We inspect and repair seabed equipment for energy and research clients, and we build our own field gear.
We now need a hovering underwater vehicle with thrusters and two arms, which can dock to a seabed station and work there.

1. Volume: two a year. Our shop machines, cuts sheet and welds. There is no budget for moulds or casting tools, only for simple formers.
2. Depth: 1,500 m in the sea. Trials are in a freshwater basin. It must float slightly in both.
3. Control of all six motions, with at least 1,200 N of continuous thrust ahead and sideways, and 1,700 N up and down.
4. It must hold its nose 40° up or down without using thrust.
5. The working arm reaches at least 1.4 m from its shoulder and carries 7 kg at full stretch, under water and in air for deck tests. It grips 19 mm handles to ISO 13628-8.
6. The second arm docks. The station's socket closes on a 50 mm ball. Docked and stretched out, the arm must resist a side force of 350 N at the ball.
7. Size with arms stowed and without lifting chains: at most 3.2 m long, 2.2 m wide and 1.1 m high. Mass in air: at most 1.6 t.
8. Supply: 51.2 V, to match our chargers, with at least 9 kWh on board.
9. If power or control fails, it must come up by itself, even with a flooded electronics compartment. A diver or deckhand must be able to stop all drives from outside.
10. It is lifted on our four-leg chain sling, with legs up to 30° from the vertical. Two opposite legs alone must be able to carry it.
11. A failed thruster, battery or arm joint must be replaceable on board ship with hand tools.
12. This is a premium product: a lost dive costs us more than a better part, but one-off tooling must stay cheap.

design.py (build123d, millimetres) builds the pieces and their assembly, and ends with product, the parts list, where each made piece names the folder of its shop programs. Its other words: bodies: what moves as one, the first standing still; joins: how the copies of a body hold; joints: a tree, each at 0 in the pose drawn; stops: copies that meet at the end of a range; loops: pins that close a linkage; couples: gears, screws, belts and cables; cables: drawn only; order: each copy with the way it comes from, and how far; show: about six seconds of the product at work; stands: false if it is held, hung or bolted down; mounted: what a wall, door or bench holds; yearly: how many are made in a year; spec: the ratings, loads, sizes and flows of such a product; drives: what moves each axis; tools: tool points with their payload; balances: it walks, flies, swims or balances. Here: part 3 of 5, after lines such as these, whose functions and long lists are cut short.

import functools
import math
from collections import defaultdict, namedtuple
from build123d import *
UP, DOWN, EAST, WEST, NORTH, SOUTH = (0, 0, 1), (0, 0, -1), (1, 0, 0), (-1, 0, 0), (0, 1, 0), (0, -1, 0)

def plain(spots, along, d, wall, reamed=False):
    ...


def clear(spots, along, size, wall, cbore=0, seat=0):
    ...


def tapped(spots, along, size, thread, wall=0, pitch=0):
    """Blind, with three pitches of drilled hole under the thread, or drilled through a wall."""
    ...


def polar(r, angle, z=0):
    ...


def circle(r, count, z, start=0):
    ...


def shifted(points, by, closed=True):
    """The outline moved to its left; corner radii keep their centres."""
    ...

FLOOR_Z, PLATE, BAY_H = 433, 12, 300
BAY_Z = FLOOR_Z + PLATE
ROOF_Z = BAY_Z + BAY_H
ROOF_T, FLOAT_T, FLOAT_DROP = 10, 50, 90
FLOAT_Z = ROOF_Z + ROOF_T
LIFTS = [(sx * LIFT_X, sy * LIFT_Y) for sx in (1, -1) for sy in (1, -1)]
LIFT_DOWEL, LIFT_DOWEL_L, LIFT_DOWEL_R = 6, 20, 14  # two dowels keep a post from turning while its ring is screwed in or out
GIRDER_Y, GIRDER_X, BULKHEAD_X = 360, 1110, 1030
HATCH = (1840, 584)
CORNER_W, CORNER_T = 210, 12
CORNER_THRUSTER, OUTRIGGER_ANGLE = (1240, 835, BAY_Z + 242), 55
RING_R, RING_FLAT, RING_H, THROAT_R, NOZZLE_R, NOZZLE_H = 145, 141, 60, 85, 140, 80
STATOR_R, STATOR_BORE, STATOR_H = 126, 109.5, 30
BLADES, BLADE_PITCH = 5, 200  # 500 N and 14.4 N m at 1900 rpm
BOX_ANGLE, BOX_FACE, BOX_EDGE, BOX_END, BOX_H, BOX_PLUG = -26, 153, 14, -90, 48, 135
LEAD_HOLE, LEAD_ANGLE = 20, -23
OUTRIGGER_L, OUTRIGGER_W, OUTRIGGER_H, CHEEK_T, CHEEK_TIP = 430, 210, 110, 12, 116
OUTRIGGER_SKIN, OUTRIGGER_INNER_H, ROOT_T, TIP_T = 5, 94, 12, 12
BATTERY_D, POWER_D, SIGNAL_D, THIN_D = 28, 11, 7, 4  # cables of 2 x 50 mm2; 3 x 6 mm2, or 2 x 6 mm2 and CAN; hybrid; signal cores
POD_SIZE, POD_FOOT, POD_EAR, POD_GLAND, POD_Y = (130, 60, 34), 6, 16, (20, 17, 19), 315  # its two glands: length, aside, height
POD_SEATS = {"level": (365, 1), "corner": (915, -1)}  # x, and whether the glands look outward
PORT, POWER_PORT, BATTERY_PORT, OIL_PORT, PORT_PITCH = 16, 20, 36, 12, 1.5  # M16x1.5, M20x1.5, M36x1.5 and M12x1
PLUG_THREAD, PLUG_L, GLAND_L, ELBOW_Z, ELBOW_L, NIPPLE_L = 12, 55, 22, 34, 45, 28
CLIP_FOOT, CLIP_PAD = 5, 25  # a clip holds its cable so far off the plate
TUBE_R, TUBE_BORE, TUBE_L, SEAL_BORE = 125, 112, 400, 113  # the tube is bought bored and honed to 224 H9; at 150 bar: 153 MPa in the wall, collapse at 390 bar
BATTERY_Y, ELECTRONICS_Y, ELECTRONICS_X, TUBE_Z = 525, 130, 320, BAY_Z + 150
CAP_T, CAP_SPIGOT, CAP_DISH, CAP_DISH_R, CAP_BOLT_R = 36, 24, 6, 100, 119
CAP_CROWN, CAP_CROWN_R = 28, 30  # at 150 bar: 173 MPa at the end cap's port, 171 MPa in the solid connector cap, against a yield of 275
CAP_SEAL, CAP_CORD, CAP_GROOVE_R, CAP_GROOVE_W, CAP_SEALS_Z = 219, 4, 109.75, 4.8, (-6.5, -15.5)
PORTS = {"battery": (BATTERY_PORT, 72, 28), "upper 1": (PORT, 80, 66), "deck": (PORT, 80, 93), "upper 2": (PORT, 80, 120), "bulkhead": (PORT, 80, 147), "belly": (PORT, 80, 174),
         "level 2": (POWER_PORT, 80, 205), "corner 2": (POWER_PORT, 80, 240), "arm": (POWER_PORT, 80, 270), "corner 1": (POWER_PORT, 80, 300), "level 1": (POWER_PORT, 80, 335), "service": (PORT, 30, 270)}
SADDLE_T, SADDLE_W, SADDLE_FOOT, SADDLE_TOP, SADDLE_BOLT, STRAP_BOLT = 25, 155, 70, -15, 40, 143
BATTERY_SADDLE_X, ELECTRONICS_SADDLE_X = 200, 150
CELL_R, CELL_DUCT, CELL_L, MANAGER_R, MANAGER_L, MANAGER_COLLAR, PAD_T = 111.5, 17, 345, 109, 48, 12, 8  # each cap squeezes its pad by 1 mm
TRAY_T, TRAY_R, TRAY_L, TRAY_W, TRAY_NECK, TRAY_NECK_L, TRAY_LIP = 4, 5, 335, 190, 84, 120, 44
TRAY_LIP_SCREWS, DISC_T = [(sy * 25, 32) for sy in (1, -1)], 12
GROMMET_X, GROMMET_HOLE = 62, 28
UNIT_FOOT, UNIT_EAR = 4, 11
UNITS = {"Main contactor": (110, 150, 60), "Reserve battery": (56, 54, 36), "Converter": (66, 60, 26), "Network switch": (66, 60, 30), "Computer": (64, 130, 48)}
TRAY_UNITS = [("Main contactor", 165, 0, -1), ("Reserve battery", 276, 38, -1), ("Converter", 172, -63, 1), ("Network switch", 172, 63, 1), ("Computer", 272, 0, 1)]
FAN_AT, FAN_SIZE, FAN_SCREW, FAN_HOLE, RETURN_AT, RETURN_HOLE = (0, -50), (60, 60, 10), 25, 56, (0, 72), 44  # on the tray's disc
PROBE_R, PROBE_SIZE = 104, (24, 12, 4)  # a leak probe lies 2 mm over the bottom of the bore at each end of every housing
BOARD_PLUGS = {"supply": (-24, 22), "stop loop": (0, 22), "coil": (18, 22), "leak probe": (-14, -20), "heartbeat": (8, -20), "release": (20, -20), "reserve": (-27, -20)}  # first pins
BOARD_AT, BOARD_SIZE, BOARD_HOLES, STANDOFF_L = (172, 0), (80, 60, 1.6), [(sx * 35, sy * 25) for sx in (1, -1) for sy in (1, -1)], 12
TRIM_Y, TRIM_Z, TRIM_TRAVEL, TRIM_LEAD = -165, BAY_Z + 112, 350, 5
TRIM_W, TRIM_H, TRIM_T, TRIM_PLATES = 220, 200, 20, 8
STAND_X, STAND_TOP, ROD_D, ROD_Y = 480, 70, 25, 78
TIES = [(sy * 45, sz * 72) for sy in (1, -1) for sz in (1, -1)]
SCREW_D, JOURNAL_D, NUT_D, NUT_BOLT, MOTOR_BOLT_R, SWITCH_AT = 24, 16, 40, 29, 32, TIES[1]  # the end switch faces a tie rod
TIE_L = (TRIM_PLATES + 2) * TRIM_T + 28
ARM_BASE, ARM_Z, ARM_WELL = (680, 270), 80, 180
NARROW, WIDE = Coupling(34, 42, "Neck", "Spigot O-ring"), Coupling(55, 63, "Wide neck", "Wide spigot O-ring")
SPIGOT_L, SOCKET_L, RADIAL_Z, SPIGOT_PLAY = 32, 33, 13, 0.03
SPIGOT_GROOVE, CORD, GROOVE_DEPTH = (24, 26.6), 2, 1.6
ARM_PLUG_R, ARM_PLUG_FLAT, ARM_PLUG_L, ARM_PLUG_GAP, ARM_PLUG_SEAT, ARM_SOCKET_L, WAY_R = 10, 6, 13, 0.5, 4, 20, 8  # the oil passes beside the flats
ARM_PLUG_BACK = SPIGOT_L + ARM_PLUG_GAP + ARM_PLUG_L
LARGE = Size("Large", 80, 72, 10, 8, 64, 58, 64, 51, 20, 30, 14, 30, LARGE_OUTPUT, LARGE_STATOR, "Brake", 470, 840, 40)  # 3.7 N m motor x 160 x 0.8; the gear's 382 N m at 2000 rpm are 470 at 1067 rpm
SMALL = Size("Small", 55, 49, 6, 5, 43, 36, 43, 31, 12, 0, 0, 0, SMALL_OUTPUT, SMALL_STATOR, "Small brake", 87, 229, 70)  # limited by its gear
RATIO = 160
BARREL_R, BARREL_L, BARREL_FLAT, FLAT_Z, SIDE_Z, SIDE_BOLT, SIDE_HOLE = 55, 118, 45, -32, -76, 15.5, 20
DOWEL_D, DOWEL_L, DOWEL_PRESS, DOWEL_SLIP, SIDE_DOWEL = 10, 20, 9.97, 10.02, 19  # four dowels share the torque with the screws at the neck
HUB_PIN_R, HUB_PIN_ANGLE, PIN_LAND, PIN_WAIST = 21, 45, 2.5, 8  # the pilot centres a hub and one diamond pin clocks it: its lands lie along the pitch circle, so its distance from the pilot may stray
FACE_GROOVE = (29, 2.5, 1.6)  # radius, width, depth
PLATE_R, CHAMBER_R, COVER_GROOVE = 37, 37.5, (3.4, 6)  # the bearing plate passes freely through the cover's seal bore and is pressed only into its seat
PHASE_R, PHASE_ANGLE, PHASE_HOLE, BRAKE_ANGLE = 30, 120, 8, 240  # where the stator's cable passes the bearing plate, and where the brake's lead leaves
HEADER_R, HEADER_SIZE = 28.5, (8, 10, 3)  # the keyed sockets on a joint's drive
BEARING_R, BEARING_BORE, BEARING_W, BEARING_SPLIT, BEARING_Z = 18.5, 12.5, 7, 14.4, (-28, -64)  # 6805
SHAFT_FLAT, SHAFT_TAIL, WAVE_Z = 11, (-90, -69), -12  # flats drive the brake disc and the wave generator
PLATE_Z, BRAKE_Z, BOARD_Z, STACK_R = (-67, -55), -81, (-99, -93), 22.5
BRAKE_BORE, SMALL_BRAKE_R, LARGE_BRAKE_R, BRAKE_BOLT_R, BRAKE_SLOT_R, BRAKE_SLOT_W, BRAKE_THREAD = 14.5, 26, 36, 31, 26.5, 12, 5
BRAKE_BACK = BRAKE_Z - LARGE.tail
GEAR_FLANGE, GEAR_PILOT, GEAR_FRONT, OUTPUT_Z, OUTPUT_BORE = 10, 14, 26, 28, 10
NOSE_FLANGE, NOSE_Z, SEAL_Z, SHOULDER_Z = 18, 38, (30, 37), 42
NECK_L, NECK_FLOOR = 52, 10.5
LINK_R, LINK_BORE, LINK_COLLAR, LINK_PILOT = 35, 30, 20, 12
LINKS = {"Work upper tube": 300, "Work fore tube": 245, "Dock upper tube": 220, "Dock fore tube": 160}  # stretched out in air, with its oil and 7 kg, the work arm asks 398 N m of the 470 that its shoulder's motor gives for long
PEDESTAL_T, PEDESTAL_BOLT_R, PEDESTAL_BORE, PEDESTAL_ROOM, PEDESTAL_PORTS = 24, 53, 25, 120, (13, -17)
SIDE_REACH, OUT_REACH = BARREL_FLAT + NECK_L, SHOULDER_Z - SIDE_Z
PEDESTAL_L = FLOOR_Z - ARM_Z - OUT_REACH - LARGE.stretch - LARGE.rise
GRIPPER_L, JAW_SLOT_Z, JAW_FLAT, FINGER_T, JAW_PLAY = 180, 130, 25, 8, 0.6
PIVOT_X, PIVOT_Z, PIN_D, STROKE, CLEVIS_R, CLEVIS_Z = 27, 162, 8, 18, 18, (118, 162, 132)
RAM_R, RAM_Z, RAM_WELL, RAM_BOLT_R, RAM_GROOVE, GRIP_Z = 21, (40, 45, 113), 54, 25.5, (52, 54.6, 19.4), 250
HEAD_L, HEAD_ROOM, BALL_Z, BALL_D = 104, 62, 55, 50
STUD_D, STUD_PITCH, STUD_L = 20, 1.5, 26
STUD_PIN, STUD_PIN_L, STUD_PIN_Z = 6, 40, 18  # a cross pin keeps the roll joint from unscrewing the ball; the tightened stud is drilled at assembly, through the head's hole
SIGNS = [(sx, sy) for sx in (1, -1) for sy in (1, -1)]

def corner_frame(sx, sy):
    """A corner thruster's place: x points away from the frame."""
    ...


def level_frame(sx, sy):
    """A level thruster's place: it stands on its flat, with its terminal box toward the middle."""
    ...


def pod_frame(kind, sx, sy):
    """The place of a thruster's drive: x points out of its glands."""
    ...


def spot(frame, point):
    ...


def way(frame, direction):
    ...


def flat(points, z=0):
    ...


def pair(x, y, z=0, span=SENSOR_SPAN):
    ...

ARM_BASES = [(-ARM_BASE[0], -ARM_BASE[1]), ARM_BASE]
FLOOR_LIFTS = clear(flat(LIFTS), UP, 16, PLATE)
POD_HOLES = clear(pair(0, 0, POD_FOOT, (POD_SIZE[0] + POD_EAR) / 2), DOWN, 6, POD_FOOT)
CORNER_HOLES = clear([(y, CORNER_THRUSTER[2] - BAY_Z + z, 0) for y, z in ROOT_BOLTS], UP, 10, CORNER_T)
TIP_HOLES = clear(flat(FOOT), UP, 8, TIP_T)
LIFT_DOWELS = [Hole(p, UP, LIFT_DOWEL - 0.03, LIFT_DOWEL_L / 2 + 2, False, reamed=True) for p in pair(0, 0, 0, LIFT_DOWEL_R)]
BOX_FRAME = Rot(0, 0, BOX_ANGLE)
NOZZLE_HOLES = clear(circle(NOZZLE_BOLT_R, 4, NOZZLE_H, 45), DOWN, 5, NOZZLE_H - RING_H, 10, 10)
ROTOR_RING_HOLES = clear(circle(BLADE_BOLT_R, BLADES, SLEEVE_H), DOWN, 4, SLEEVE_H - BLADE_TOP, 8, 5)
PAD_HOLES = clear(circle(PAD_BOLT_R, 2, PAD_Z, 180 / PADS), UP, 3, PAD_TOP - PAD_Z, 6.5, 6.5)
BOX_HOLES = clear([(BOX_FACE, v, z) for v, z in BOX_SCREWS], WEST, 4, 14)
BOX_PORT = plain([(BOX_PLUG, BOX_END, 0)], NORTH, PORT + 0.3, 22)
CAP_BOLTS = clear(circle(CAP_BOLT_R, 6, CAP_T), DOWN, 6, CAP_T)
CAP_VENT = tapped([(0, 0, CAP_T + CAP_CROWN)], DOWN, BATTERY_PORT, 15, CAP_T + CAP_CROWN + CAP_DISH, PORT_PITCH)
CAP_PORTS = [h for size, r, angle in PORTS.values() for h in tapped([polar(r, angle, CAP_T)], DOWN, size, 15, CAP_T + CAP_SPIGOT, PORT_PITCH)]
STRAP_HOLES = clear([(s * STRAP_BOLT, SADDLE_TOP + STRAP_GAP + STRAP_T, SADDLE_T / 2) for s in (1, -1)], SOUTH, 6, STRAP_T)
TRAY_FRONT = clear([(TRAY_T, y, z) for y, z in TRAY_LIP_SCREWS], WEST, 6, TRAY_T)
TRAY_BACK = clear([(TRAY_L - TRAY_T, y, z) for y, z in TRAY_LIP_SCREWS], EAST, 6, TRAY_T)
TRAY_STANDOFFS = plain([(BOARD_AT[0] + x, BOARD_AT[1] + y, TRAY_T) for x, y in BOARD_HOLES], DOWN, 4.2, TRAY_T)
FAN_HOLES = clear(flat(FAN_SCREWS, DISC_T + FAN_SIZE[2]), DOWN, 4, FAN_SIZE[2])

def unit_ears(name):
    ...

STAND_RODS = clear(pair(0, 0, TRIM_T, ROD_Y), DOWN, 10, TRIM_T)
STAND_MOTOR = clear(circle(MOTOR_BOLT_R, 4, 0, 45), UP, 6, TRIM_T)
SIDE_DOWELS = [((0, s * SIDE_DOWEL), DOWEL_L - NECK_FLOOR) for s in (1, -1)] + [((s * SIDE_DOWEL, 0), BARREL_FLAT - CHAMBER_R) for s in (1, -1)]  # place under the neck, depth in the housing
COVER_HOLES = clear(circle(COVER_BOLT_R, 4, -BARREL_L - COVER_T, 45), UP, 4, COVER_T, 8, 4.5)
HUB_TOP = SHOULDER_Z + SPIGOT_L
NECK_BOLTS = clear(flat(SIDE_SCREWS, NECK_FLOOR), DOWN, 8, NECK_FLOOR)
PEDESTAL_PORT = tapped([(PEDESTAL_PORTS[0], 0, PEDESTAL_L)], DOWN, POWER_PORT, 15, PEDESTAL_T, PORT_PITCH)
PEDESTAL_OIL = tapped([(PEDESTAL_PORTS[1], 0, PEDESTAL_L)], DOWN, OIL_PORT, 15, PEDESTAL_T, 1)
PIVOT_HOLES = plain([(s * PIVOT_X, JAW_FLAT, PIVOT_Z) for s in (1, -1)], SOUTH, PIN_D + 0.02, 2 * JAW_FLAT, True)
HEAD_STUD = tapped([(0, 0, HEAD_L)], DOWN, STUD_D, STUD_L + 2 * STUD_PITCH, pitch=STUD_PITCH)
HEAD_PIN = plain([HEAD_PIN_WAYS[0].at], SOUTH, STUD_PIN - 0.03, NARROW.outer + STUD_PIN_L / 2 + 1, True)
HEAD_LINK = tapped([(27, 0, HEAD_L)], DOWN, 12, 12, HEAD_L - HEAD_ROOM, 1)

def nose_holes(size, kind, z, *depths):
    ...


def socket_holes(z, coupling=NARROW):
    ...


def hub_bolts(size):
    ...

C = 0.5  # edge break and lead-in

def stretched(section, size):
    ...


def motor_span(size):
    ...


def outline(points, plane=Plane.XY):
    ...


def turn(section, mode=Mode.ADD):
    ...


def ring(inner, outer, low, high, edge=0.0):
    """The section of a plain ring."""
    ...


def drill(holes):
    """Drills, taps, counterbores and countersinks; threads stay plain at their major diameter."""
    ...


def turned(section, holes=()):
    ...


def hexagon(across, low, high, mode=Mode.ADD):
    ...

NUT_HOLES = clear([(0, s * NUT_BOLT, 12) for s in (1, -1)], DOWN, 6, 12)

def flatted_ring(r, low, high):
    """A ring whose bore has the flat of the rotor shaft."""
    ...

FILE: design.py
BRAKE_HOLES = clear(circle(BRAKE_BOLT_R, 3, BRAKE_BACK, 60), UP, 3, PLATE_Z[0] - BRAKE_BACK)

BRAKE_THREADS = tapped(circle(STACK_R, 3, BRAKE_BACK, 60), UP, 3, BRAKE_THREAD, BRAKE_THREAD)


def make_brake():
    with BuildPart() as piece:
        turn(ring(BRAKE_BORE, LARGE_BRAKE_R, BRAKE_BACK, PLATE_Z[0], C))
        with Locations([Rot(0, 0, angle) * Pos(BRAKE_SLOT_R, 0, BRAKE_BACK) for angle in (0, PHASE_ANGLE, BRAKE_ANGLE)]):
            Box(LARGE_BRAKE_R, BRAKE_SLOT_W, PLATE_Z[0] - BRAKE_BACK, align=(Align.MIN, Align.CENTER, Align.MIN), mode=Mode.SUBTRACT)
        drill(BRAKE_HOLES + BRAKE_THREADS)
    return piece.part


def make_small_brake():
    return turned(ring(BRAKE_BORE, SMALL_BRAKE_R, BRAKE_Z, PLATE_Z[0], 0.3), clear(circle(STACK_R, 3, BRAKE_Z, 60), UP, 3, PLATE_Z[0] - BRAKE_Z))


def make_brake_disc():
    return flatted_ring(BRAKE_BORE - 0.1, BRAKE_BACK + 1, SHAFT_TAIL[1])


def make_small_brake_disc():
    return flatted_ring(BRAKE_BORE - 0.1, BRAKE_Z + 1, SHAFT_TAIL[1])


def make_shaft_seal(out):
    return turned(ring(out.land_r, out.seal_r + 0.1, *SEAL_Z, C))


DRIVE_HOLES = clear(circle(STACK_R, 3, BOARD_Z[0], 60), UP, 3, BRAKE_Z - BOARD_Z[0])


def make_joint_drive():
    """The bus has a socket on each face; those of the stator and the brake look forward."""
    with BuildPart() as piece:
        turn(ring(8, 33, *BOARD_Z))
        with Locations([Rot(0, 0, angle) * Pos(HEADER_R, 0, BOARD_Z[1]) for angle in (0, PHASE_ANGLE, BRAKE_ANGLE)] + [Pos(HEADER_R, 0, BOARD_Z[0] - HEADER_SIZE[2])]):
            Box(*HEADER_SIZE, align=(Align.CENTER, Align.CENTER, Align.MIN))
        with Locations(circle(STACK_R, 3, BRAKE_Z, 60)):
            Cylinder(3.2, BRAKE_Z - BOARD_Z[1], align=(Align.CENTER, Align.CENTER, Align.MAX))
        drill(DRIVE_HOLES)
    return piece.part


PLUG_NOSE, PLUG_NOSE_L = [(-7.5, -4.5, 0, 2), (7.5, -4.5, 0, 2), (7.5, 4.5, 3), (-7.5, 4.5, 3)], 10  # two bevels are its key


def plug_body(low, high):
    with BuildSketch(Plane.XY.offset(low)) as face:
        Circle(ARM_PLUG_R - 0.03)
        Rectangle(2 * ARM_PLUG_R, 2 * ARM_PLUG_FLAT, mode=Mode.INTERSECT)
    extrude(face.sketch, high - low, UP)


def make_arm_socket():
    """It lies in a spigot, whose tip is at z = 0."""
    with BuildPart() as piece:
        plug_body(-ARM_SOCKET_L, 0)
        extrude(outline(PLUG_NOSE), PLUG_NOSE_L + C, DOWN, mode=Mode.SUBTRACT)
    return piece.part


def make_arm_plug():
    with BuildPart() as piece:
        extrude(outline(PLUG_NOSE, Plane.XY.offset(ARM_PLUG_GAP)), PLUG_NOSE_L + ARM_PLUG_GAP, DOWN)
        chamfer(piece.edges().group_by(Axis.Z)[0], 0.8)
        plug_body(ARM_PLUG_GAP, ARM_PLUG_GAP + ARM_PLUG_L)
    return piece.part


RAM_FLANGE_HOLES = clear(circle(RAM_BOLT_R, 3, RAM_Z[0], 90), UP, 4, RAM_Z[1] - RAM_Z[0])


def make_ram():
    """The arm's oil fills it through the port behind its plug, so the sea presses on both ends of the rod alike."""
    low, high, root = RAM_GROOVE
    return turned([(ARM_PLUG_R, RAM_Z[0], C), (30, RAM_Z[0]), (30, RAM_Z[1], C), (RAM_R, RAM_Z[1]), (RAM_R, low), (root, low), (root, high), (RAM_R, high), (RAM_R, RAM_Z[2], 1),
                   (6.03, RAM_Z[2]), (6.03, 64), (0, 64), (0, RAM_WELL), (WAY_R, RAM_WELL), (WAY_R, ARM_PLUG_BACK), (ARM_PLUG_R, ARM_PLUG_BACK)],
                  RAM_FLANGE_HOLES + plain([polar(WAY_R - 2, 45, RAM_WELL)], UP, 3, 16))


def make_shoulder_screw():
    """ISO 7379, with an M6 thread."""
    with BuildPart() as piece:
        turn([(0, -2 * JAW_FLAT - 11), (3, -2 * JAW_FLAT - 11, 0.6), (3, -2 * JAW_FLAT), (PIN_D / 2 - 0.01, -2 * JAW_FLAT), (PIN_D / 2 - 0.01, 0), (6.5, 0), (6.5, 5.5, C), (0, 5.5)])
        hexagon(4, 2.2, 5.5, Mode.SUBTRACT)
    return piece.part


def make_ram_rod():
    return turned([(0, 65), (6, 65), (6, CLEVIS_Z[0]), (4, CLEVIS_Z[0]), (4, CLEVIS_Z[2] - 2, C), (0, CLEVIS_Z[2] - 2)])


def make_ball_stud():
    with BuildPart() as piece:
        turn([(0, -STUD_L), (STUD_D / 2, -STUD_L, 1), (STUD_D / 2, 0), (12, 0), (12, BALL_Z), (0, BALL_Z)])
        hexagon(27, 0, 10)
        with Locations((0, 0, BALL_Z)):
            Sphere(BALL_D / 2)
        drill(plain([(0, STUD_D / 2, -STUD_PIN_Z)], SOUTH, HEAD_PIN[0].d, STUD_D, True))
    return piece.part


# ================================================================ layout
places, bodies = defaultdict(list), defaultdict(list, frame=[])
order, joins, joints, stops, couples, loops, drives, cables = [], [], [], [], [], [], [], []
HERE = Location()
FLIP = Rot(180, 0, 0)


class Bench:
    """A sub-assembly: where it lies, the body that carries it, and the steps that build it."""

    def __init__(self, name, frame=HERE, body="frame"):
        self.name, self.frame, self.body, self.steps = name, frame, body, []

    def copy(self, piece, at=HERE, body=None):
        places[piece].append(self.frame * at)
        name = f"{piece}-{len(places[piece])}"
        bodies[body or self.body].append(name)
        return name

    def step(self, names, side, travel, before=None, **more):
        """`before` is the move that leads to the start of the last, straight one, counted outward."""
        way_in = {"path": [way(self.frame, Vector(side) * travel), way(self.frame, before)]} if before else {"from": way(self.frame, side), "travel": travel}
        self.steps.append({"put": names, **(way_in if self.steps else {}), **more})
        return names

    def fit(self, piece, at=HERE, side=UP, travel=60, body=None, before=None):
        """One copy, or one for each place of a list, brought in from one side."""
        many = isinstance(at, list)
        names = self.step([self.copy(piece, place, body) for place in (at if many else [at])], side, travel, before)
        return names if many else names[0]

    def screws(self, piece, holes, at=HERE, body=None, travel=0, before=None):
        """A screw or plug in each hole; those that point one way go in together."""
        ways, names = defaultdict(list), []
        for h in holes:
            ways[h.along].append(at * Plane(Vector(h.at) + Vector(h.along) * h.seat, z_dir=-Vector(h.along)).location)
        for along, seats in ways.items():
            names += self.fit(piece, seats, way(at, -Vector(along)), travel or int(piece.rpartition("x")[2]) + 2, body, before)
        return names

    def sub(self, name, at=HERE, body=None):
        return Bench(f"{self.name} {name}", self.frame * at, body or self.body)

    def take(self, group, side=UP, travel=100):
        order.append({"group": group.name, "steps": group.steps})
        self.step(["@" + group.name], side, travel)


def join(kind, first, *others):
    joins.extend([first, other, kind] for other in others)


def hinge(name, on, moves, frame, span=None, at=(0, 0, 0), axis=UP, after=None):
    more = {key: value for key, value in (("range", span), ("after", after)) if value}
    joints.append({"name": name, "type": "hinge", "on": on, "moves": moves, "at": spot(frame, at), "axis": way(frame, axis), **more})


def cable(d, route, finish="black rubber"):
    """Lays a cable along corner points, or (body, point), with bends of a little over three diameters."""
    route = [p if isinstance(p[0], str) else ("frame", p) for p in route]
    points = [Vector(p) for _, p in route]
    legs = [(b - a).normalized() for a, b in zip(points, points[1:])]
    through = [[route[0][0], tuple(points[0]), tuple(legs[0])]]
    for (body, _), corner, before, after in zip(route[1:], points[1:], legs, legs[1:]):
        reach = 3.2 * d * math.tan(math.radians(before.get_angle(after)) / 2)
        if reach > 0.1:
            through.append([body, tuple(corner - before * reach), tuple(before)])
        through.append([body, tuple(corner + after * reach), tuple(after)])
    cables.append({"d": d, "finish": finish, "through": through + [[route[-1][0], tuple(points[-1]), tuple(legs[-1])]]})


# ---------------------------------------------------------------- thruster
def thruster(name, frame, nozzle):
    bench, rotor = Bench(name, frame), name + " rotor"
    housing = bench.fit("Thruster housing")
    stator = bench.fit("Thruster stator", travel=100)
    join("glue", housing, stator)

    def end(sign):
        side = HERE if sign > 0 else FLIP
        half = bench.sub("upper nozzle" if sign > 0 else "lower nozzle", side)
        half.fit(nozzle)
        half.fit("Pad ring", side=DOWN, travel=20)
        half.screws("Screw M3x16", PAD_HOLES, travel=26)
        bench.take(half, (0, 0, sign), 40)
        bench.screws("Screw M5x20", NOZZLE_HOLES, side, travel=32)

    end(-1)
    wheel = bench.sub("wheel", body=rotor)
    sleeve, magnets = wheel.fit("Rotor sleeve"), wheel.fit("Thruster magnet ring", travel=70)
    join("glue", sleeve, magnets)
    for k in range(BLADES):
        wheel.fit("Blade", Rot(0, 0, 360 * k / BLADES), travel=70)
    wheel.fit("Rotor ring", travel=20)
    wheel.screws("Screw M4x70", ROTOR_RING_HOLES, travel=78)
    bench.take(wheel, UP, 105)
    end(1)
    box = bench.fit("Terminal box", BOX_FRAME, way(BOX_FRAME, EAST), 45)
    bench.screws("Screw M4x16", BOX_HOLES, BOX_FRAME)
    join("glue", box, *bench.screws("Penetrator", BOX_PORT, BOX_FRAME, travel=15))  # potted in polyurethane with the stator's leads
    lead = BOX_FRAME * Rot(0, 0, LEAD_ANGLE)
    cable(8, [spot(frame * BOX_FRAME, (BOX_PLUG, BOX_END + PLUG_THREAD, 0)), *(spot(frame * lead, (r, 0, 0)) for r in (RING_R + 4, STATOR_R))], "blue rubber")
    hinge(name, "frame", rotor, frame)
    drives.append({"joint": name, "by": [stator, magnets], "rated": 15, "peak": 18, "speed": 11400})  # 1900 rpm and 500 N at 65 A; the peak is the drive's 80 A
    return bench


def thruster_name(kind, sx, sy):
    return f"{kind} thruster {'aft' if sx > 0 else 'fore'} {'starboard' if sy > 0 else 'port'}"


def outrigger(sx, sy):
    frame = corner_frame(sx, sy)
    bench = Bench(thruster_name("corner", sx, sy) + " outrigger", frame)
    inside = OUTRIGGER_W / 2 - CHEEK_T
    tip_at = Plane((-RING_FLAT - TIP_T, 0, 0), NORTH, EAST).location
    root = bench.fit("Root plate", Plane((-OUTRIGGER_L, 0, 0), NORTH, EAST).location)
    near = bench.fit("Outrigger cheek", Plane((0, -inside, 0), EAST, SOUTH).location, SOUTH, 20)
    tip = bench.fit("Tip plate", tip_at, NORTH, 20)
    far = bench.fit("Outrigger cheek", Plane((0, inside, 0), EAST, NORTH).location, NORTH, 20)
    skins = [bench.fit("Outrigger skin", turn_over * Pos(0, 0, OUTRIGGER_INNER_H / 2), side, 20) for turn_over, side in ((HERE, UP), (FLIP, DOWN))]
    for cheek in (near, far):
        join("weld", cheek, root, tip, *skins)  # TIG
    bench.take(thruster(thruster_name("corner", sx, sy), frame, "Corner nozzle"), EAST, 60)
    bench.screws("Screw M8x25", TIP_HOLES, tip_at)
    return bench, near, skins[sx * sy < 0]


# ---------------------------------------------------------------- pressure housings
def capped(bench, piece, name, at):
    cap = bench.sub(name, at)
    lid = cap.fit(piece)
    for z in CAP_SEALS_Z:
        cap.fit("Cap O-ring", Pos(0, 0, z), DOWN, 30)
    return cap, lid


def close(bench, cap, at, travel):
    bench.take(cap, way(at, UP), travel)
    bench.screws("Screw M6x45", CAP_BOLTS, at)


def strap_down(bench, tube, x):
    at = Plane((x - SADDLE_T / 2, 0, 0), NORTH, EAST).location
    bench.fit("Saddle", at, DOWN, 120)
    liner = bench.fit("Strap liner", at, UP, 150)
    join("glue", bench.fit("Strap", at, UP, 150), liner)
    join("clamp", liner, tube)
    bench.screws("Screw M6x20", STRAP_HOLES, at)


def cap_frame(sx, x):
    return Plane((sx * x, 0, 0), (0, sx, 0), (sx, 0, 0)).location


def leak_probe(bench, holder, face):
    """Sticks a probe to the lowest point of a face that looks along -z."""
    join("glue", holder, bench.fit("Leak probe", face * Pos(0, -PROBE_R, 0) * FLIP, way(face, DOWN), 15))


def battery(sy):
    """A cell block goes in from each end, and both plug into the manager between them."""
    bench = Bench(f"{'starboard' if sy > 0 else 'port'} battery", Pos(0, sy * BATTERY_Y, TUBE_Z))
    aft, backing, fore = (bench.fit(piece, cap_frame(sx, 0), WEST, 20) for piece, sx in (("Battery tube", 1), ("Backing ring", 1), ("Battery tube", -1)))
    join("press", backing, aft, fore)
    join("weld", aft, fore)  # TIG under argon, full penetration, radiographed
    first, probe_z = MANAGER_L / 2, TUBE_L - CAP_SPIGOT - PROBE_SIZE[2] / 2
    for sx, plug in ((-sy, "Vent plug"), (sy, "Battery connector")):
        half, at = cap_frame(sx, 0), cap_frame(sx, TUBE_L)
        for piece, z in [("Battery manager", -first)] * (sx == sy) + [("Cell block", first), ("Cell pad", first + CELL_L)]:
            bench.fit(piece, half * Pos(0, 0, z), (sx, 0, 0), TUBE_L - z + 10)
        cap, lid = capped(bench, "End cap", f"cap {'aft' if sx > 0 else 'fore'}", at)
        cap.fit(plug, Pos(CAP_VENT[0].at) * Rot(0, 0, 180), UP, 15)
        leak_probe(cap, lid, Pos(0, 0, -CAP_SPIGOT))
        close(bench, cap, at, 40)
        cable(2, [spot(bench.frame * half, (0, y, z)) for y, z in ((PROBE_SIZE[1] / 2 - PROBE_R, probe_z), (-11, probe_z), (-11, first))], "grey rubber")
    for sx, tube in ((1, aft), (-1, fore)):
        strap_down(bench, tube, sx * BATTERY_SADDLE_X)
    for d, x, y, colour in ((12, 7, 0, "red"), (12, -7, 0, "black"), (3, 0, 9, "grey")):  # two cores of 50 mm2 and the pilot cores
        cable(d, [spot(bench.frame * cap_frame(sy, 0), (x, y, z)) for z in (first, TUBE_L + CAP_T + CAP_CROWN - PLUG_THREAD)], colour + " rubber")
    return bench


def electronics(sx):
    bench = Bench(f"{'aft' if sx > 0 else 'fore'} electronics", Pos(sx * ELECTRONICS_X, ELECTRONICS_Y, TUBE_Z))
    tube = bench.fit("Electronics tube", cap_frame(sx, -TUBE_L / 2))
    back, front = cap_frame(-sx, TUBE_L / 2), cap_frame(sx, TUBE_L / 2)
    cap, _ = capped(bench, "End cap", "end cap", back)
    cap.screws("Vent plug", CAP_VENT, travel=15)
    close(bench, cap, back, 40)
    cap, lid = capped(bench, "Connector cap", "connector cap", front)
    cap.fit("Battery connector", Pos(CAP_PORTS[0].at), UP, 15)
    plugs = ["Arm connector" if name == "arm" else {PORT: "Connector", POWER_PORT: "Thruster connector"}.get(size) for name, (size, *_) in PORTS.items()]
    for plug in ("Thruster connector", "Arm connector", "Connector"):
        cap.screws(plug, [h for h, kind in zip(CAP_PORTS, plugs) if kind == plug], travel=15)
    leak_probe(cap, lid, Pos(0, 0, -CAP_SPIGOT))
    on_cap = Plane((0, 0, -CAP_SPIGOT), DOWN, NORTH).location
    tray = cap.sub("tray", on_cap)
    sheet, on_disc = tray.fit("Tray"), Plane((TRAY_L, 0, 0), NORTH, EAST).location
    join("press", sheet, *tray.fit("Standoff", [Pos(h.at[0], h.at[1], 0) for h in TRAY_STANDOFFS], DOWN, 15))
    tray.fit("Grommet", Pos(GROMMET_X, 0, 0), UP, 15)
    leak_probe(tray, tray.fit("Tray disc", on_disc, EAST, 20), on_disc)
    tray.screws("Screw M6x16", TRAY_BACK)
    tray.fit("Fan", on_disc, EAST, 20)
    tray.screws("Screw M4x20", FAN_HOLES, on_disc)
    cap.take(tray, DOWN, 40)
    cap.screws("Screw M6x12", TRAY_FRONT, on_cap, travel=45)
    for name, x, y, side in TRAY_UNITS:
        at = on_cap * (Pos(x, y, TRAY_T) if side > 0 else Pos(x, y, 0) * FLIP)
        cap.fit(name, at, way(at, UP), 110)
        cap.screws("Screw M4x8", clear(unit_ears(name), DOWN, 4, UNIT_FOOT), at)
    at = on_cap * Pos(*BOARD_AT, STANDOFF_L)
    cap.fit("Safety board", at, NORTH, 110)
    cap.screws("Screw M3x8", clear(flat(BOARD_HOLES, BOARD_SIZE[2]), DOWN, 3, BOARD_SIZE[2]), at)
    close(bench, cap, front, TUBE_L)
    for s in (1, -1):
        strap_down(bench, tube, s * ELECTRONICS_SADDLE_X)
    wire_tray(sx, tray.frame)
    return bench


def port(sx, name, x=CAP_T + PLUG_L):
    """A point on the axis of a connector of the aft (1) or fore (-1) housing, counted from the tube's end."""
    y, z, _ = polar(*PORTS[name][1:])
    return (sx * (ELECTRONICS_X + TUBE_L / 2 + x), ELECTRONICS_Y + sx * y, TUBE_Z + z)


POWER_PORTS = [name for name, (size, *_) in PORTS.items() if size == POWER_PORT]


def tray_wires(sx):
    """What each unit or plug of the aft (1) or fore (-1) tray is wired to. The branch port serves the trim drive aft and the lamps forward."""
    link, branch = ("upper 1", "upper 2")[::sx]
    return {
        "Main contactor": ["Converter", "coil"] + [branch] * (sx > 0),  # 51.2 V, and the contactor's coil
        "Converter": ["Computer", "Network switch", "supply", "deck", "bulkhead", "belly", branch],  # 24 V
        "Computer": [*POWER_PORTS, "battery", link, branch, "deck", "bulkhead", "heartbeat"],  # CAN, serial lines, the end switches' inputs
        "Network switch": ["Computer", link, "bulkhead", "belly", "service"],  # Ethernet: cameras, sonar, tether, Doppler log
        "stop loop": [link] + ["bulkhead"] * (sx > 0),
        "release": ["belly"],
        "reserve": ["Reserve battery"] * 2,  # plus and minus
        link: ["release"],  # the second coil of the other housing's magnet
    }


def wire_tray(sx, frame):
    units, taken, inside = {name: (x, y) for name, x, y, _ in TRAY_UNITS}, defaultdict(int), PLUG_THREAD - CAP_T - CAP_SPIGOT
    bars, under, lane, edge = units["Main contactor"][0] - UNITS["Main contactor"][0] / 2, -16, TRAY_NECK / 2 + 5, TRAY_W / 2 + 7

    def wire(d, points, colour="grey"):
        cable(d, [spot(frame, p) for p in points], colour + " rubber")

    def axis(name):
        y, z, _ = polar(*PORTS[name][1:])
        return -y, z

    def riser(name, loft):
        """From the next free terminal of a port, unit or plug to the room over the tray."""
        k = taken[name]
        taken[name] += 1
        if name in PORTS:
            y, z = (a + b for a, b in zip(axis(name), polar(PORTS[name][0] / 4, 90 + 90 * k)))
            x, side = 4 * list(PORTS).index(name), math.copysign(lane, round(y) + 0.5)
            return [(inside, y, z), (22, y, z)] if z > 0 else [(inside, y, z), (x, y, z), (x, side, under), (x, side, loft)]
        if name in BOARD_PLUGS:
            x, y = (a + b for a, b in zip(BOARD_AT, BOARD_PLUGS[name]))
            return [(x + 3 * k, y, z) for z in (STANDOFF_L + BOARD_SIZE[2] + 6, loft)]
        x, y = units[name]
        if name == "Main contactor":
            return [(a, 6 * k - 6, z) for a, z in ((bars, under), (GROMMET_X, under), (GROMMET_X, loft))]
        if name == "Reserve battery":
            return [(x + 6 * k, *p) for p in ((y + UNITS[name][1] / 2, under), (edge, under), (edge, 20), (76, loft))]
        return [(x - 27 + 4.5 * k, y + 8 * (k % 4) - 12, z) for z in (TRAY_T + UNITS[name][2], loft)]

    for aside, colour in ((1, "red"), (-1, "black")):
        y, z = axis("battery")
        wire(12, [(x, y + 7 * aside + inward, h) for x, inward, h in ((inside, 0, z), (22, 0, z), (bars - 22, 4, under), (bars, 4, under))], colour)  # 50 mm2
        for y, z in map(axis, POWER_PORTS):  # 16 mm2
            wire(7, [(x, a * y + 3.6 * aside, h - 2) for x, a, h in ((inside, 1, z), (22, 1, z), (bars - 22, 0.9, max(z, -48)), (bars, 0.9, max(z, -48)))], colour)
    y, z = axis("service")
    wire(7, [(x, y, z - 2) for x in (inside, bars)], "red")  # charging pair
    for k, (a, b) in enumerate((a, b) for a, ends in tray_wires(sx).items() for b in ends):
        loft = 63 + 3.5 * (k % 5)
        wire(3, riser(a, loft) + riser(b, loft)[::-1])
    loft, top, behind = 58, PROBE_SIZE[1] / 2 - PROBE_R, TRAY_L + DISC_T + FAN_SIZE[2] / 2
    near, far = PROBE_SIZE[2] / 2, TRAY_L - PROBE_SIZE[2] / 2
    wire(2, [(near, 10, top), (near, 24, -60), (near + 8, lane, under), (near + 8, lane, loft), *riser("leak probe", loft)[::-1]])
    wire(2, [(far, 10, top), (far, 60, -60), (far, 72, loft), *riser("leak probe", loft)[::-1]])
    wire(2, [*riser("Converter", RETURN_AT[1]), (TRAY_L - 20, *RETURN_AT), (behind, *RETURN_AT), (behind, FAN_AT[0], FAN_AT[1] + FAN_SIZE[1] / 2)])


# ---------------------------------------------------------------- trim drive
def trim_drive():
    frame = Plane((0, TRIM_Y, TRIM_Z), NORTH, EAST).location
    bench, half = Bench("trim drive", frame), (TRIM_PLATES + 2) * TRIM_T / 2
    mass = bench.sub("mass", body="trim mass")
    slabs = [mass.fit(piece, Pos(0, 0, k * TRIM_T - half), UP, 20) for k, piece in enumerate(["Trim slider"] + ["Trim plate"] * TRIM_PLATES + ["Trim slider"])]
    mass.fit("Tie rod", [Pos(*p, TIE_L / 2) for p in TIES], UP, TIE_L + 5)
    for side in (HERE, FLIP):
        mass.fit("Lock nut M10", [side * Pos(*p, half) for p in TIES], way(side, UP), 15)
    nut, screw = mass.step([mass.copy("Lead nut", Pos(0, 0, half)), mass.copy("Lead screw", body="trim screw")], UP, 2 * STAND_X)
    mass.screws("Screw M6x25", NUT_HOLES, Pos(0, 0, half))
    bench.take(mass)
    rods = bench.fit("Guide rod", [Pos(p) for p in pair(0, 0, 0, ROD_Y)], UP, 2 * STAND_X)
    for sign, side, slider in ((-1, FLIP, slabs[0]), (1, HERE, slabs[-1])):
        collars = bench.fit("Stop collar", [side * Pos(p) for p in pair(0, 0, half + TRIM_TRAVEL, ROD_Y)], (0, 0, sign), 60)
        joins.extend([collar, rod, "clamp"] for collar, rod in zip(collars, rods))
        stops.append({"joint": "trim", "at": sign * TRIM_TRAVEL, "between": [slider, collars[0]]})
    for sign, side in ((-1, Rot(0, 180, 0)), (1, HERE)):
        at = side * Pos(0, 0, STAND_X)
        stand = bench.sub("aft stand" if sign > 0 else "fore stand", at)
        join("press", stand.fit("Trim stand"), stand.fit("Journal bush", side=DOWN, travel=25))
        stand.fit("End switch", Pos(*SWITCH_AT, TRIM_T), UP, 50)
        if sign > 0:
            motor = stand.step([stand.copy("Trim motor", Pos(0, 0, TRIM_T)), stand.copy("Trim motor output", Pos(0, 0, TRIM_T), "trim screw")], UP, 20)
            stand.screws("Screw M6x30", STAND_MOTOR)
        bench.take(stand, (0, 0, sign), 70)
        bench.screws("Screw M10x40", STAND_RODS, at)
    joints.append({"name": "trim", "type": "slide", "on": "frame", "moves": "trim mass", "at": spot(frame, (0, 0, 0)), "axis": EAST, "range": [-TRIM_TRAVEL, TRIM_TRAVEL]})
    hinge("trim screw", "frame", "trim screw", frame)
    couples.append({"follows": "trim screw", "drive": "trim", "ratio": -360 / TRIM_LEAD, "between": [screw, nut], "unit": True})
    drives.append({"joint": "trim", "by": motor, "rated": 1500, "peak": 3000, "speed": 15})  # 5.9 N m at 180 rpm; the screw locks itself
    return bench


# ---------------------------------------------------------------- arms
AXIAL_RUN = [(HEADER_R, BOARD_Z[0] - HEADER_SIZE[2]), (HEADER_R, 1 - BARREL_L), (0, 1 - BARREL_L), (0, HUB_TOP - ARM_SOCKET_L)]  # from the drive through the cable tube to the hub's socket
SIDE_RUN = [(PHASE_R, BOARD_Z[1] + HEADER_SIZE[2]), (PHASE_R, SIDE_Z), (SIDE_REACH - ARM_PLUG_BACK, SIDE_Z)]  # from the drive to the neck's plug
BUS = [(4, 1, 2.05, "red"), (4, 1, -2.05, "black"), (3, -2.2, 0, "orange")]  # two cores of 6 mm2 and the CAN pair: diameter, place in the bundle, colour
NECK_FRAME = Plane((BARREL_FLAT, 0, SIDE_Z), UP, EAST).location
TIP = Pos(0, 0, SPIGOT_L)


def bus(bench, run, last=None):
    """Lays the arm's three leads along points (x, z) of a sub-assembly; `last` is the body of their far end."""
    for d, aside, y, colour in BUS:
        points = [spot(bench.frame, (x, y, z)) for x, z in shifted(run, aside, closed=False)]
        cable(d, [(bench.body, p) for p in points[:-1]] + [(last or bench.body, points[-1])], colour + " rubber")


def keyed(bench, tip):
    """The place of a plug or socket at a spigot's tip; both halves of a coupling are bonded in with their keys the same way."""
    x, y, z = way(bench.frame * tip, UP)
    return bench.frame.inverse() * Plane((bench.frame * tip).position, (y, z, x), (x, y, z)).location


def dress_spigot(bench, holder, tip, coupling=NARROW):
    """Fits a spigot's O-ring and its electric socket."""
    bench.fit(coupling.o_ring, tip * Pos(0, 0, sum(SPIGOT_GROOVE) / 2 - SPIGOT_L), way(tip, UP), 10)
    outlet = bench.fit("Arm socket", keyed(bench, tip), way(tip, UP), ARM_SOCKET_L + 5)
    join("glue", holder, outlet)
    return outlet


def bond_plug(bench, holder, tip):
    """A plug that mates as its coupling is pushed home."""
    join("glue", holder, bench.fit("Arm plug", keyed(bench, tip), way(tip, DOWN), ARM_PLUG_BACK + 5))


def flying_plug(bench, outlet, tip, body):
    """A plug on slack leads, which is mated by hand before its coupling is pushed home."""
    join("press", outlet, bench.fit("Arm plug", keyed(bench, tip), way(tip, UP), PLUG_NOSE_L + 5, body))


def arm_joint(name, frame, size, coupling, case, output):
    """One joint module, wired from the plug in its neck to the socket in its hub: `case` is the body of its housing and `output` that of its hub."""
    bench, rotor, word, rear, front = Bench(name + " joint", frame, case), name + " rotor", size.name, Pos(0, 0, -size.stretch), Pos(0, 0, size.rise)
    back = rear * Pos(0, 0, -size.tail)
    housing = wall = bench.fit(word + " housing")
    stator = bench.fit(word + " stator", side=UP if size == LARGE else DOWN, travel=95)
    if size == LARGE:
        wall = bench.fit("End shield", travel=35)
        join("press", housing, wall)
    spindle = bench.sub("spindle", body=rotor)
    shaft, magnets = spindle.fit(word + " rotor shaft"), spindle.fit(word + " magnet ring", travel=65 + size.stretch)
    for at, side in ((Pos(0, 0, BEARING_Z[0]), UP), (rear * Pos(0, 0, BEARING_Z[1]), DOWN)):
        inner, outer = spindle.step([spindle.copy("Bearing inner ring", at), spindle.copy("Bearing outer ring", at, case)], side, 40 + size.tail)
        join("press", shaft, inner)
        if side == UP:
            join("glue", wall, outer)
    bench.take(spindle, DOWN, 130 + size.stretch + size.tail)
    join("press", housing, bench.fit("Bearing plate", rear, DOWN, 66 + size.tail))
    disc, _ = bench.step([bench.copy(size.brake + " disc", rear, rotor), bench.copy(size.brake, rear)], DOWN, 54 + size.tail)
    if size == LARGE:
        bench.screws("Screw M3x40", BRAKE_HOLES, rear, travel=82)
    join("glue", shaft, magnets, bench.fit("Motor encoder ring", back, DOWN, 36, rotor))
    wave, cup, _ = bench.step([bench.copy(word + " wave generator", body=rotor), bench.copy(word + " flexspline", body=output), bench.copy(word + " gear case")], UP, 25)
    join("glue", housing, stator)
    join("glue", shaft, disc, wave)
    nose = bench.sub("nose")
    join("press", nose.fit(word + " nose"), nose.fit(size.out.seal, front, travel=12))
    bench.take(nose, UP, 22 + size.rise)
    bench.screws(f"Screw M{size.bolt}x30", nose_holes(size, clear, NOSE_FLANGE, NOSE_FLANGE))
    hub, length = bench.sub("hub", body=output), 150 + size.stretch + size.tail + size.rise
    tube = hub.fit(word + " cable tube")
    boss = hub.fit(size.out.hub, travel=20)
    join("glue", tube, boss)  # retaining compound, as on all glued round seats of a joint
    join("press", boss, hub.fit("Diamond pin", front * Rot(0, 0, HUB_PIN_ANGLE) * Pos(HUB_PIN_R, 0, OUTPUT_Z - DOWEL_L / 2), DOWN, length + 10))
    outlet = dress_spigot(hub, boss, front * Pos(0, 0, HUB_TOP), size.out.coupling)
    bench.take(hub, UP, length)
    bench.screws(f"Screw M{size.out.bolt}x{size.out.bolt * 5 // 2}", hub_bolts(size), body=output, travel=60)
    if output == "frame":
        flying_plug(bench, outlet, front * Pos(0, 0, HUB_TOP), output)
    bench.fit("Joint drive", back, DOWN, 40)
    bench.screws("Screw M3x22" if size == LARGE else "Screw M3x40", DRIVE_HOLES, back, travel=62)
    join("glue", tube, bench.fit("Output encoder ring", back, DOWN, 22, output))
    bench.fit("Neck O-ring", rear * NECK_FRAME * Pos(0, 0, -FACE_GROOVE[2] / 2), EAST, 10)
    join("press", housing, *bench.fit("Dowel", [rear * NECK_FRAME * Pos(*p, -depth) for p, depth in SIDE_DOWELS], EAST, DOWEL_L + 10))
    neck = bench.fit(coupling.neck, rear * NECK_FRAME, EAST, DOWEL_L)
    bench.screws("Screw M8x20", NECK_BOLTS, rear * NECK_FRAME, travel=65)
    bond_plug(bench, neck, rear * NECK_FRAME * Pos(0, 0, NECK_L) * FLIP * TIP)
    header = BOARD_Z[1] + HEADER_SIZE[2]
    cable(5, [(case, spot(frame * rear, polar(PHASE_R + 1, PHASE_ANGLE, z))) for z in (motor_span(size)[0] + size.stretch, header - size.tail)], "blue rubber")  # three phases of 1.5 mm2
    cable(2, [(case, spot(frame * back, polar(r, BRAKE_ANGLE, z))) for r, z in ((STACK_R + 2, BRAKE_Z), (HEADER_R - 2, header))], "grey rubber")
    bus(bench, stretched(SIDE_RUN, size))
    bus(bench, stretched(AXIAL_RUN, size), output)
    cover = bench.sub("cover", back)
    cover.fit("Joint cover")
    cover.fit("Cover O-ring", Pos(0, 0, sum(COVER_GROOVE) / 2 - BARREL_L), UP, 10)
    bench.take(cover, DOWN, 15)
    bench.screws("Screw M4x12", COVER_HOLES, back, travel=20)
    hinge(name + " rotor", case, rotor, frame)
    return bench, [stator, magnets], [wave, cup]


def link(bench, tube_name, mouth, on_hub, body):
    """A tube with its two ends welded on, wired from end to end: a socket over a hub or a spigot into a neck, and a spigot at the far end."""
    piece, seat = bench.sub(tube_name.lower(), mouth, body), LINK_COLLAR + SOCKET_L * on_hub
    span = seat + LINKS[tube_name] + LINK_COLLAR
    near, far = HERE if on_hub else Pos(0, 0, -SPIGOT_L), Pos(0, 0, span) * TIP
    tube = piece.fit(tube_name, Pos(0, 0, seat))
    ends = piece.fit("Link socket" if on_hub else "Link spigot", near, DOWN, 20), piece.fit("Link spigot", far * FLIP, UP, 20)
    join("weld", tube, *ends)  # TIG, oil-tight, in a jig
    if on_hub:
        bond_plug(piece, ends[0], TIP)
    else:
        dress_spigot(piece, ends[0], near * FLIP)
    outlet = dress_spigot(piece, ends[1], far)
    first, last = ARM_PLUG_BACK if on_hub else ARM_SOCKET_L - SPIGOT_L, span + SPIGOT_L - ARM_SOCKET_L
    bus(piece, [(0, first), (0, seat + 20), (22, seat + 50), (-22, seat + 100), (0, seat + 130), (0, last)])
    bench.take(piece, way(mouth, UP), SPIGOT_L + 5)
    return mouth * Pos(0, 0, span), outlet


def arm(word, base, chain):
    """Plugs the joints together. A row of `chain`: size, range, axis, way of the neck, its coupling, entered by the hub, tube of the link that follows."""
    bench = Bench(word + " arm", base)
    foot = OUT_REACH + LARGE.stretch + LARGE.rise
    top, x = Pos(0, 0, foot), PEDESTAL_PORTS[0]
    bench.fit("Pedestal", top)
    bench.screws("Arm connector", PEDESTAL_PORT, top, travel=15)
    bench.screws("Hose nipple", PEDESTAL_OIL, top, travel=15)
    bus(bench, [(x, foot + z) for x, z in ((x, PEDESTAL_L - PLUG_THREAD), (x, 105), (-44, 105), (-44, 70), (0, 70), (0, ARM_PLUG_BACK))])
    mouth, parent = top * FLIP, "frame"  # the last interface: z points on along the arm
    unfolded = {f"{word} 2": -90, f"{word} 3": -180}  # the arm leaves the belly by its shoulder first

    def lock(at, body, coupling=NARROW):
        bench.screws("Sunk screw M8x20", socket_holes(RADIAL_Z, coupling), at, body)

    for k, (size, span, axis, neck, coupling, by_hub, tube) in enumerate(chain, 1):
        name, child, onward = f"{word} {k}", f"{word} link {k}", Vector(way(mouth, UP))
        side = mouth.position + onward * (OUT_REACH + size.stretch + size.rise if by_hub else SIDE_REACH)
        at, rear = Plane(side - Vector(axis) * (SIDE_Z - size.stretch), neck, axis).location, Pos(0, 0, -size.stretch)
        frame, (case, output) = base * at, (child, parent) if by_hub else (parent, child)
        module, motor, gear = arm_joint(name, frame, size, coupling, case, output)
        bench.take(module, onward, ARM_PLUG_BACK + 5)
        lock(mouth * FLIP if by_hub else mouth, parent, size.out.coupling if by_hub else coupling)
        hinge(name, parent, child, frame, span, after=unfolded if k > 3 else {f"{word} 2": -90} if k != 2 else None)
        couples.append({"follows": name + " rotor", "drive": name, "ratio": RATIO if by_hub else -RATIO, "between": gear, "unit": True})
        drives.append({"joint": name, "by": motor, "rated": size.rated, "peak": size.peak, "speed": size.speed, "brake": True})
        mouth, parent = at * (rear * NECK_FRAME * Pos(0, 0, NECK_L) if by_hub else Pos(0, 0, SHOULDER_Z + size.rise)), child
        if tube:
            end, outlet = link(bench, tube, mouth, not by_hub, child)
            lock(mouth * FLIP if by_hub else mouth, child)
            mouth = end
    return bench, mouth, parent, outlet, lock

def working_arm():
    bench, mouth, body, _, lock = arm("work", Pos(*ARM_BASES[0], ARM_Z), [
        (LARGE, [-170, 170], UP, NORTH, WIDE, True, None), (LARGE, [-180, 0], SOUTH, EAST, NARROW, True, "Work upper tube"), (LARGE, [-300, 0], NORTH, WEST, NARROW, False, None),
        (SMALL, [-175, 175], WEST, SOUTH, WIDE, False, "Work fore tube"), (SMALL, [0, 300], NORTH, EAST, NARROW, False, None), (SMALL, [-175, 175], EAST, SOUTH, NARROW, False, None)])
    hand = bench.sub("gripper", mouth, body)
    frame, pin_z = hand.frame, PIVOT_Z - STROKE / 2
    case = hand.fit("Gripper body")
    jaws = hand.sub("fingers", body="grip rod")
    clevis = jaws.fit("Clevis")
    for k, sign in enumerate((1, -1, 1)):
        name, y = f"finger {k + 1}", (k - 1) * (FINGER_T + JAW_PLAY / 4)
        jaws.fit("Finger", Plane((sign * PIVOT_X, y + sign * FINGER_T / 2, PIVOT_Z), (sign, 0, 0), (0, -sign, 0)).location, UP, 40, name)
        hinge(name, body, name, frame, [-1, 38], (sign * PIVOT_X, y, PIVOT_Z), (0, sign, 0))
        loops.append({"between": [name, "grip rod"], "type": "slot", "at": spot(frame, (0, y, pin_z)), "axis": way(frame, NORTH),
                      "along": way(frame, Vector(sign * PIVOT_X, 0, STROKE / 2).normalized())})
    join("press", clevis, jaws.fit("Cross pin", Plane((0, 16, pin_z), z_dir=SOUTH).location, NORTH, 40))
    hand.take(jaws, UP, 70)
    hand.screws("Shoulder screw", PIVOT_HOLES, travel=70)
    hand.fit("Lock nut M6", [Plane((s * PIVOT_X, -JAW_FLAT, PIVOT_Z), z_dir=SOUTH).location for s in (1, -1)], SOUTH, 20)
    actuator = hand.sub("actuator")
    ram = actuator.step([actuator.copy("Gripper actuator"), actuator.copy("Gripper actuator rod", body="grip rod")], UP, 0)
    actuator.fit("Actuator O-ring", Pos(0, 0, sum(RAM_GROOVE[:2]) / 2), UP, 85)
    bond_plug(actuator, ram[0], TIP)
    bus(actuator, [(0, ARM_PLUG_BACK), (0, RAM_WELL)])
    hand.take(actuator, DOWN, 135)
    hand.screws("Screw M4x12", RAM_FLANGE_HOLES, travel=55)
    bench.take(hand, way(mouth, UP), SPIGOT_L + 5)
    lock(mouth, body)
    joints.append({"name": "grip", "type": "slide", "on": body, "moves": "grip rod", "at": spot(frame, (0, 0, pin_z)), "axis": way(frame, UP), "range": [0, STROKE]})
    drives.append({"joint": "grip", "by": ram, "rated": 800, "peak": 1200, "speed": 8})
    return bench, {"on": case, "at": spot(frame, (0, 0, GRIP_Z)), "payload_kg": 7}


def docking_arm():
    bench, mouth, body, outlet, lock = arm("dock", Pos(*ARM_BASES[1], ARM_Z) * Rot(0, 0, 180), [
        (LARGE, [-170, 170], UP, NORTH, WIDE, True, None), (LARGE, [-180, 0], SOUTH, EAST, NARROW, True, "Dock upper tube"), (LARGE, [-300, 0], NORTH, WEST, NARROW, False, None),
        (SMALL, [-175, 175], WEST, SOUTH, WIDE, False, "Dock fore tube")])
    head = bench.sub("head", mouth, body)
    holder = head.fit("Docking head")
    head.screws("Data link antenna", HEAD_LINK, travel=15)
    ball = head.screws("Docking ball", HEAD_STUD, travel=STUD_L + 3)[0]  # 250 N m, with thread locker
    join("press", head.fit("Ball pin", Plane((0, STUD_PIN_L / 2, HEAD_L - STUD_PIN_Z), z_dir=SOUTH).location, NORTH, HEAD_PIN[0].deep + 2), holder, ball)
    flying_plug(bench, outlet, mouth * TIP, body)
    bench.take(head, way(mouth, UP), ARM_PLUG_BACK + 5)
    lock(mouth, body)
    x, z = HEAD_LINK[0].at[0], HEAD_ROOM - 6
    cable(3, [(body, spot(head.frame, p)) for p in ((0, 0, ARM_PLUG_BACK), (0, 0, z), *(polar(x, angle, z) for angle in (180, 120, 60, 0)), (x, 0, HEAD_L - 10))], "orange rubber")
    return bench, {"on": ball, "at": spot(head.frame, (0, 0, HEAD_L + BALL_Z)), "payload_kg": 7}


# ---------------------------------------------------------------- the vehicle, in its order of assembly: frame and outriggers
vehicle = Bench("vehicle")
FLOOR = Pos(0, 0, FLOOR_Z)
floor = vehicle.fit("Floor plate", FLOOR)
girder_at = {sy: Plane((0, sy * GIRDER_Y + PLATE / 2, BAY_Z), EAST, SOUTH).location for sy in (1, -1)}
bulkhead_at = {sx: Plane((sx * (BULKHEAD_X - PLATE / 2), 0, BAY_Z), (0, sx, 0), (sx, 0, 0)).location for sx in (1, -1)}
corner_at = {s: Plane((*spot(corner_frame(*s), (-OUTRIGGER_L - CORNER_T, 0, 0))[:2], BAY_Z), Vector(UP).cross(Vector(way(corner_frame(*s), EAST))), way(corner_frame(*s), EAST)).location for s in SIGNS}
girders = vehicle.fit("Girder", list(girder_at.values()), UP, 20)
bulkheads = vehicle.fit("Bulkhead", list(bulkhead_at.values()), UP, BAY_H + 10)
uprights = girders + bulkheads + vehicle.fit("Corner post", list(corner_at.values()), UP, 20)
roof = vehicle.fit("Roof plate", Pos(0, 0, ROOF_Z), UP, 20)
join("weld", floor, *uprights)  # TIG, stitched
join("weld", roof, *uprights)
for girder in girders:
    join("weld", girder, *bulkheads)

cheeks, top_skins = {}, {}
for s in SIGNS:
    boom, cheeks[s], top_skins[s] = outrigger(*s)
    vehicle.take(boom, way(corner_frame(*s), EAST), 150)
    vehicle.screws("Screw M10x25", CORNER_HOLES, corner_at[s], before=way(corner_frame(*s), (0, 500, 0)))
for k, p in enumerate(LIFTS, 1):
    post = vehicle.sub(f"lifting post {k}", Pos(*p, BAY_Z))
    join("press", post.fit("Lifting post"), *post.fit("Post dowel", [Pos(h.at) * Pos(0, 0, -LIFT_DOWEL_L / 2) for h in LIFT_DOWELS], DOWN, LIFT_DOWEL_L))
    vehicle.take(post, UP, 330)
vehicle.screws("Screw M16x40", FLOOR_LIFTS, FLOOR)

# Rails. Each battery (51.2 V, 100 Ah; fuse and contactor for 500 A, plugs for 450 A) feeds one electronics housing by 2 x 50 mm2: 306 A rated, 403 A peak.
#   51.2 V switched, behind the distribution unit's 500 A contactor and its fuses, by 2 x 16 mm2 in the housing and 2 x 6 mm2 in the sea or in oil:
#     four thruster drives (65 A each, 80 A peak, 3 x 6 mm2 on to each stator) and one arm (38 A, 75 A peak, on the 60 A fuse). Aft it also feeds the trim motor (3 A).
#     The coil's line first closes the unit's precharge relay, which fills the drives' capacitors, and a second later the contactor; a stop drops both.
#   24 V 10 A from the converter: computer, network switch, fan, safety board, cameras, lamps, sonar, Doppler log, inertial unit, modem, antenna, depth sensor, end switches.
#   21 V from the reserve battery, which takes over the safety board and its two release outputs (0.6 A each) through a diode when the 24 V fail.
#   5 V on the safety board: its watchdog and the housing's two leak probes. A battery's two probes open its manager's contactor.
# Leads that end on one plug are the branches of one moulded harness, each on pins of its own.
# Data. CAN runs from the computer to the thruster drives, the arm, the trim motor and the battery; cameras, sonar, Doppler log and tether are on the network switch, the other sensors on serial lines.
# Arms. Supply and CAN run from drive to drive through the hollow shafts and a plug in each coupling; each drive feeds its own stator and brake and reads both encoder rings.
# Stop. The magnetic stop switch lies in series with both contactor coils, through the link cable; it cuts all drives, and the friction brakes fall in.
# Release. A magnet holds its weight without current and has a coil on either housing's safety board.
#   The computer arms the safety board once the vehicle dives; the board then drops both weights on command,
#   on a leak, on a lost heartbeat or when its dive timer runs out.
# Oil. Each arm is filled under vacuum with oil, which its compensator keeps 0.5 bar over the sea: hose, pedestal, then necks, hollow shafts and tubes as far as the gripper's actuator.
DUCT_Y, DUCT_LANES, CROSSING_Y = 322, (308, 335), -100  # cables run under the roof beside the hatch, and cross the floor behind the trim drive
LANES = {"switch": 575, "release": 605, "level": 640, "arm": 676, "corner": 712, "well": 745, "sensors": 765, "lamps": 790}  # x at which each crosses or rises
UNDER_FLOAT, OVER_BATTERY, WINDOW_Z = FLOAT_Z - FLOAT_DROP - 25, ROOF_Z - 12, BAY_Z + 230


def clipped(holder, d, foot, normal, along):
    """Bonds a clip to a plate, and gives the straight run of cable through it."""
    inward = (0, -math.copysign(1, foot[1]), 0)
    covered = holder in (floor, roof, *girders) and abs(foot[1]) > HATCH[1] / 2 - CLIP_PAD
    way_in = dict(side=inward, travel=80, before=(0, 0, 330)) if covered else dict(side=normal, travel=330 if holder == floor else 40)
    join("glue", holder, vehicle.fit(f"Cable clip {d}", Plane(foot, along, normal).location, **way_in))
    axis = Vector(foot) + Vector(normal) * (CLIP_FOOT + d / 2)
    return [tuple(axis + Vector(along).normalized() * s * 3.6 * d) for s in (-1, 1)]


def on_floor(d, x, y, along):
    return clipped(floor, d, (x, y, BAY_Z), UP, along)


def under_roof(d, x, y, along):
    return clipped(roof, d, (x, y, ROOF_Z), DOWN, along)


def harness(d, sx, name, points, x, finish="black rubber"):
    """A cable that ends on a connector of the aft (1) or fore (-1) housing, which it meets from the distance x."""
    tip = port(sx, name)
    rise = [(sx * 700, tip[1], UNDER_FLOAT), (sx * 660, *tip[1:])] if x > 710 and tip[2] > UNDER_FLOAT else []  # into the hatch float's pocket
    cable(d, [*points, (sx * x, tip[1], min(tip[2], UNDER_FLOAT) if rise else tip[2]), *rise, tip], finish)


def at_end(sx, points):
    """Points whose x counts toward the stern (1) or the bow (-1)."""
    return [(sx * p[0], *p[1:]) for p in points]


def in_bay(points):
    """Points whose z counts from the top of the floor."""
    return [(x, y, BAY_Z + z) for x, y, z in points]


def from_pod(kind, sx, sy, motor, x):
    """From the motor's or the supply's gland of a thruster drive, straight on as far as x."""
    (seat, outward), (length, aside, z) = POD_SEATS[kind], POD_GLAND
    return at_end(sx, [(along, sy * (POD_Y + (aside if motor else -aside)), BAY_Z + z) for along in (seat + outward * (POD_SIZE[0] / 2 + length), x)])


for sx, sy in SIGNS:
    frame, number, inward = corner_frame(sx, sy), 1 if sx * sy > 0 else 2, (-sx, 0, 0)
    for kind in POD_SEATS:
        at, to_hatch = pod_frame(kind, sx, sy), (-sx * 150, -sy * 100, 0)
        vehicle.fit("Thruster drive", at, UP, 40, before=to_hatch)
        vehicle.screws("Screw M6x16", POD_HOLES, at, travel=50, before=to_hatch)
    gland = [spot(BOX_FRAME, (BOX_PLUG, BOX_END - run, 0)) for run in (-PLUG_THREAD, GLAND_L + 36)]
    route = [spot(frame, p) for p in (*gland, (-90, -166, 0))]
    for x in (-250, -380):
        route += clipped(cheeks[sx, sy], POWER_D, spot(frame, (x, -OUTRIGGER_W / 2, 0)), way(frame, SOUTH), way(frame, WEST))
    route[-1] = spot(frame, (-OUTRIGGER_L - 30, -OUTRIGGER_W / 2 - CLIP_FOOT - POWER_D / 2, 0))
    route += at_end(sx, [(970, sy * 388, CORNER_THRUSTER[2]), (915, sy * DUCT_Y, CORNER_THRUSTER[2])]) + under_roof(POWER_D, sx * 820, sy * DUCT_Y, inward)
    cable(POWER_D, route + [(sx * 740, *route[-1][1:])] + from_pod("corner", sx, sy, True, 740)[::-1])
    route, x = from_pod("corner", sx, sy, False, 785), LANES["corner"]
    if sy < 0:
        route += at_end(sx, [(x, -220, route[-1][2])]) + on_floor(POWER_D, sx * x, CROSSING_Y, NORTH)
    harness(POWER_D, sx, f"corner {number}", route, x)
    cable(POWER_D, [spot(level_frame(sx, sy), p) for p in gland] + [(sx * 575, sy * 332, BAY_Z + 120)] + from_pod("level", sx, sy, True, 575)[::-1])
    x = LANES["level"]
    route = from_pod("level", sx, sy, False, 520 if sy > 0 else x)
    route += at_end(sx, [(along, 298, port(sx, "level 1")[2]) for along in (590, 655)]) if sy > 0 else on_floor(POWER_D, sx * x, CROSSING_Y, NORTH)
    harness(POWER_D, sx, f"level {number}", route, 655)
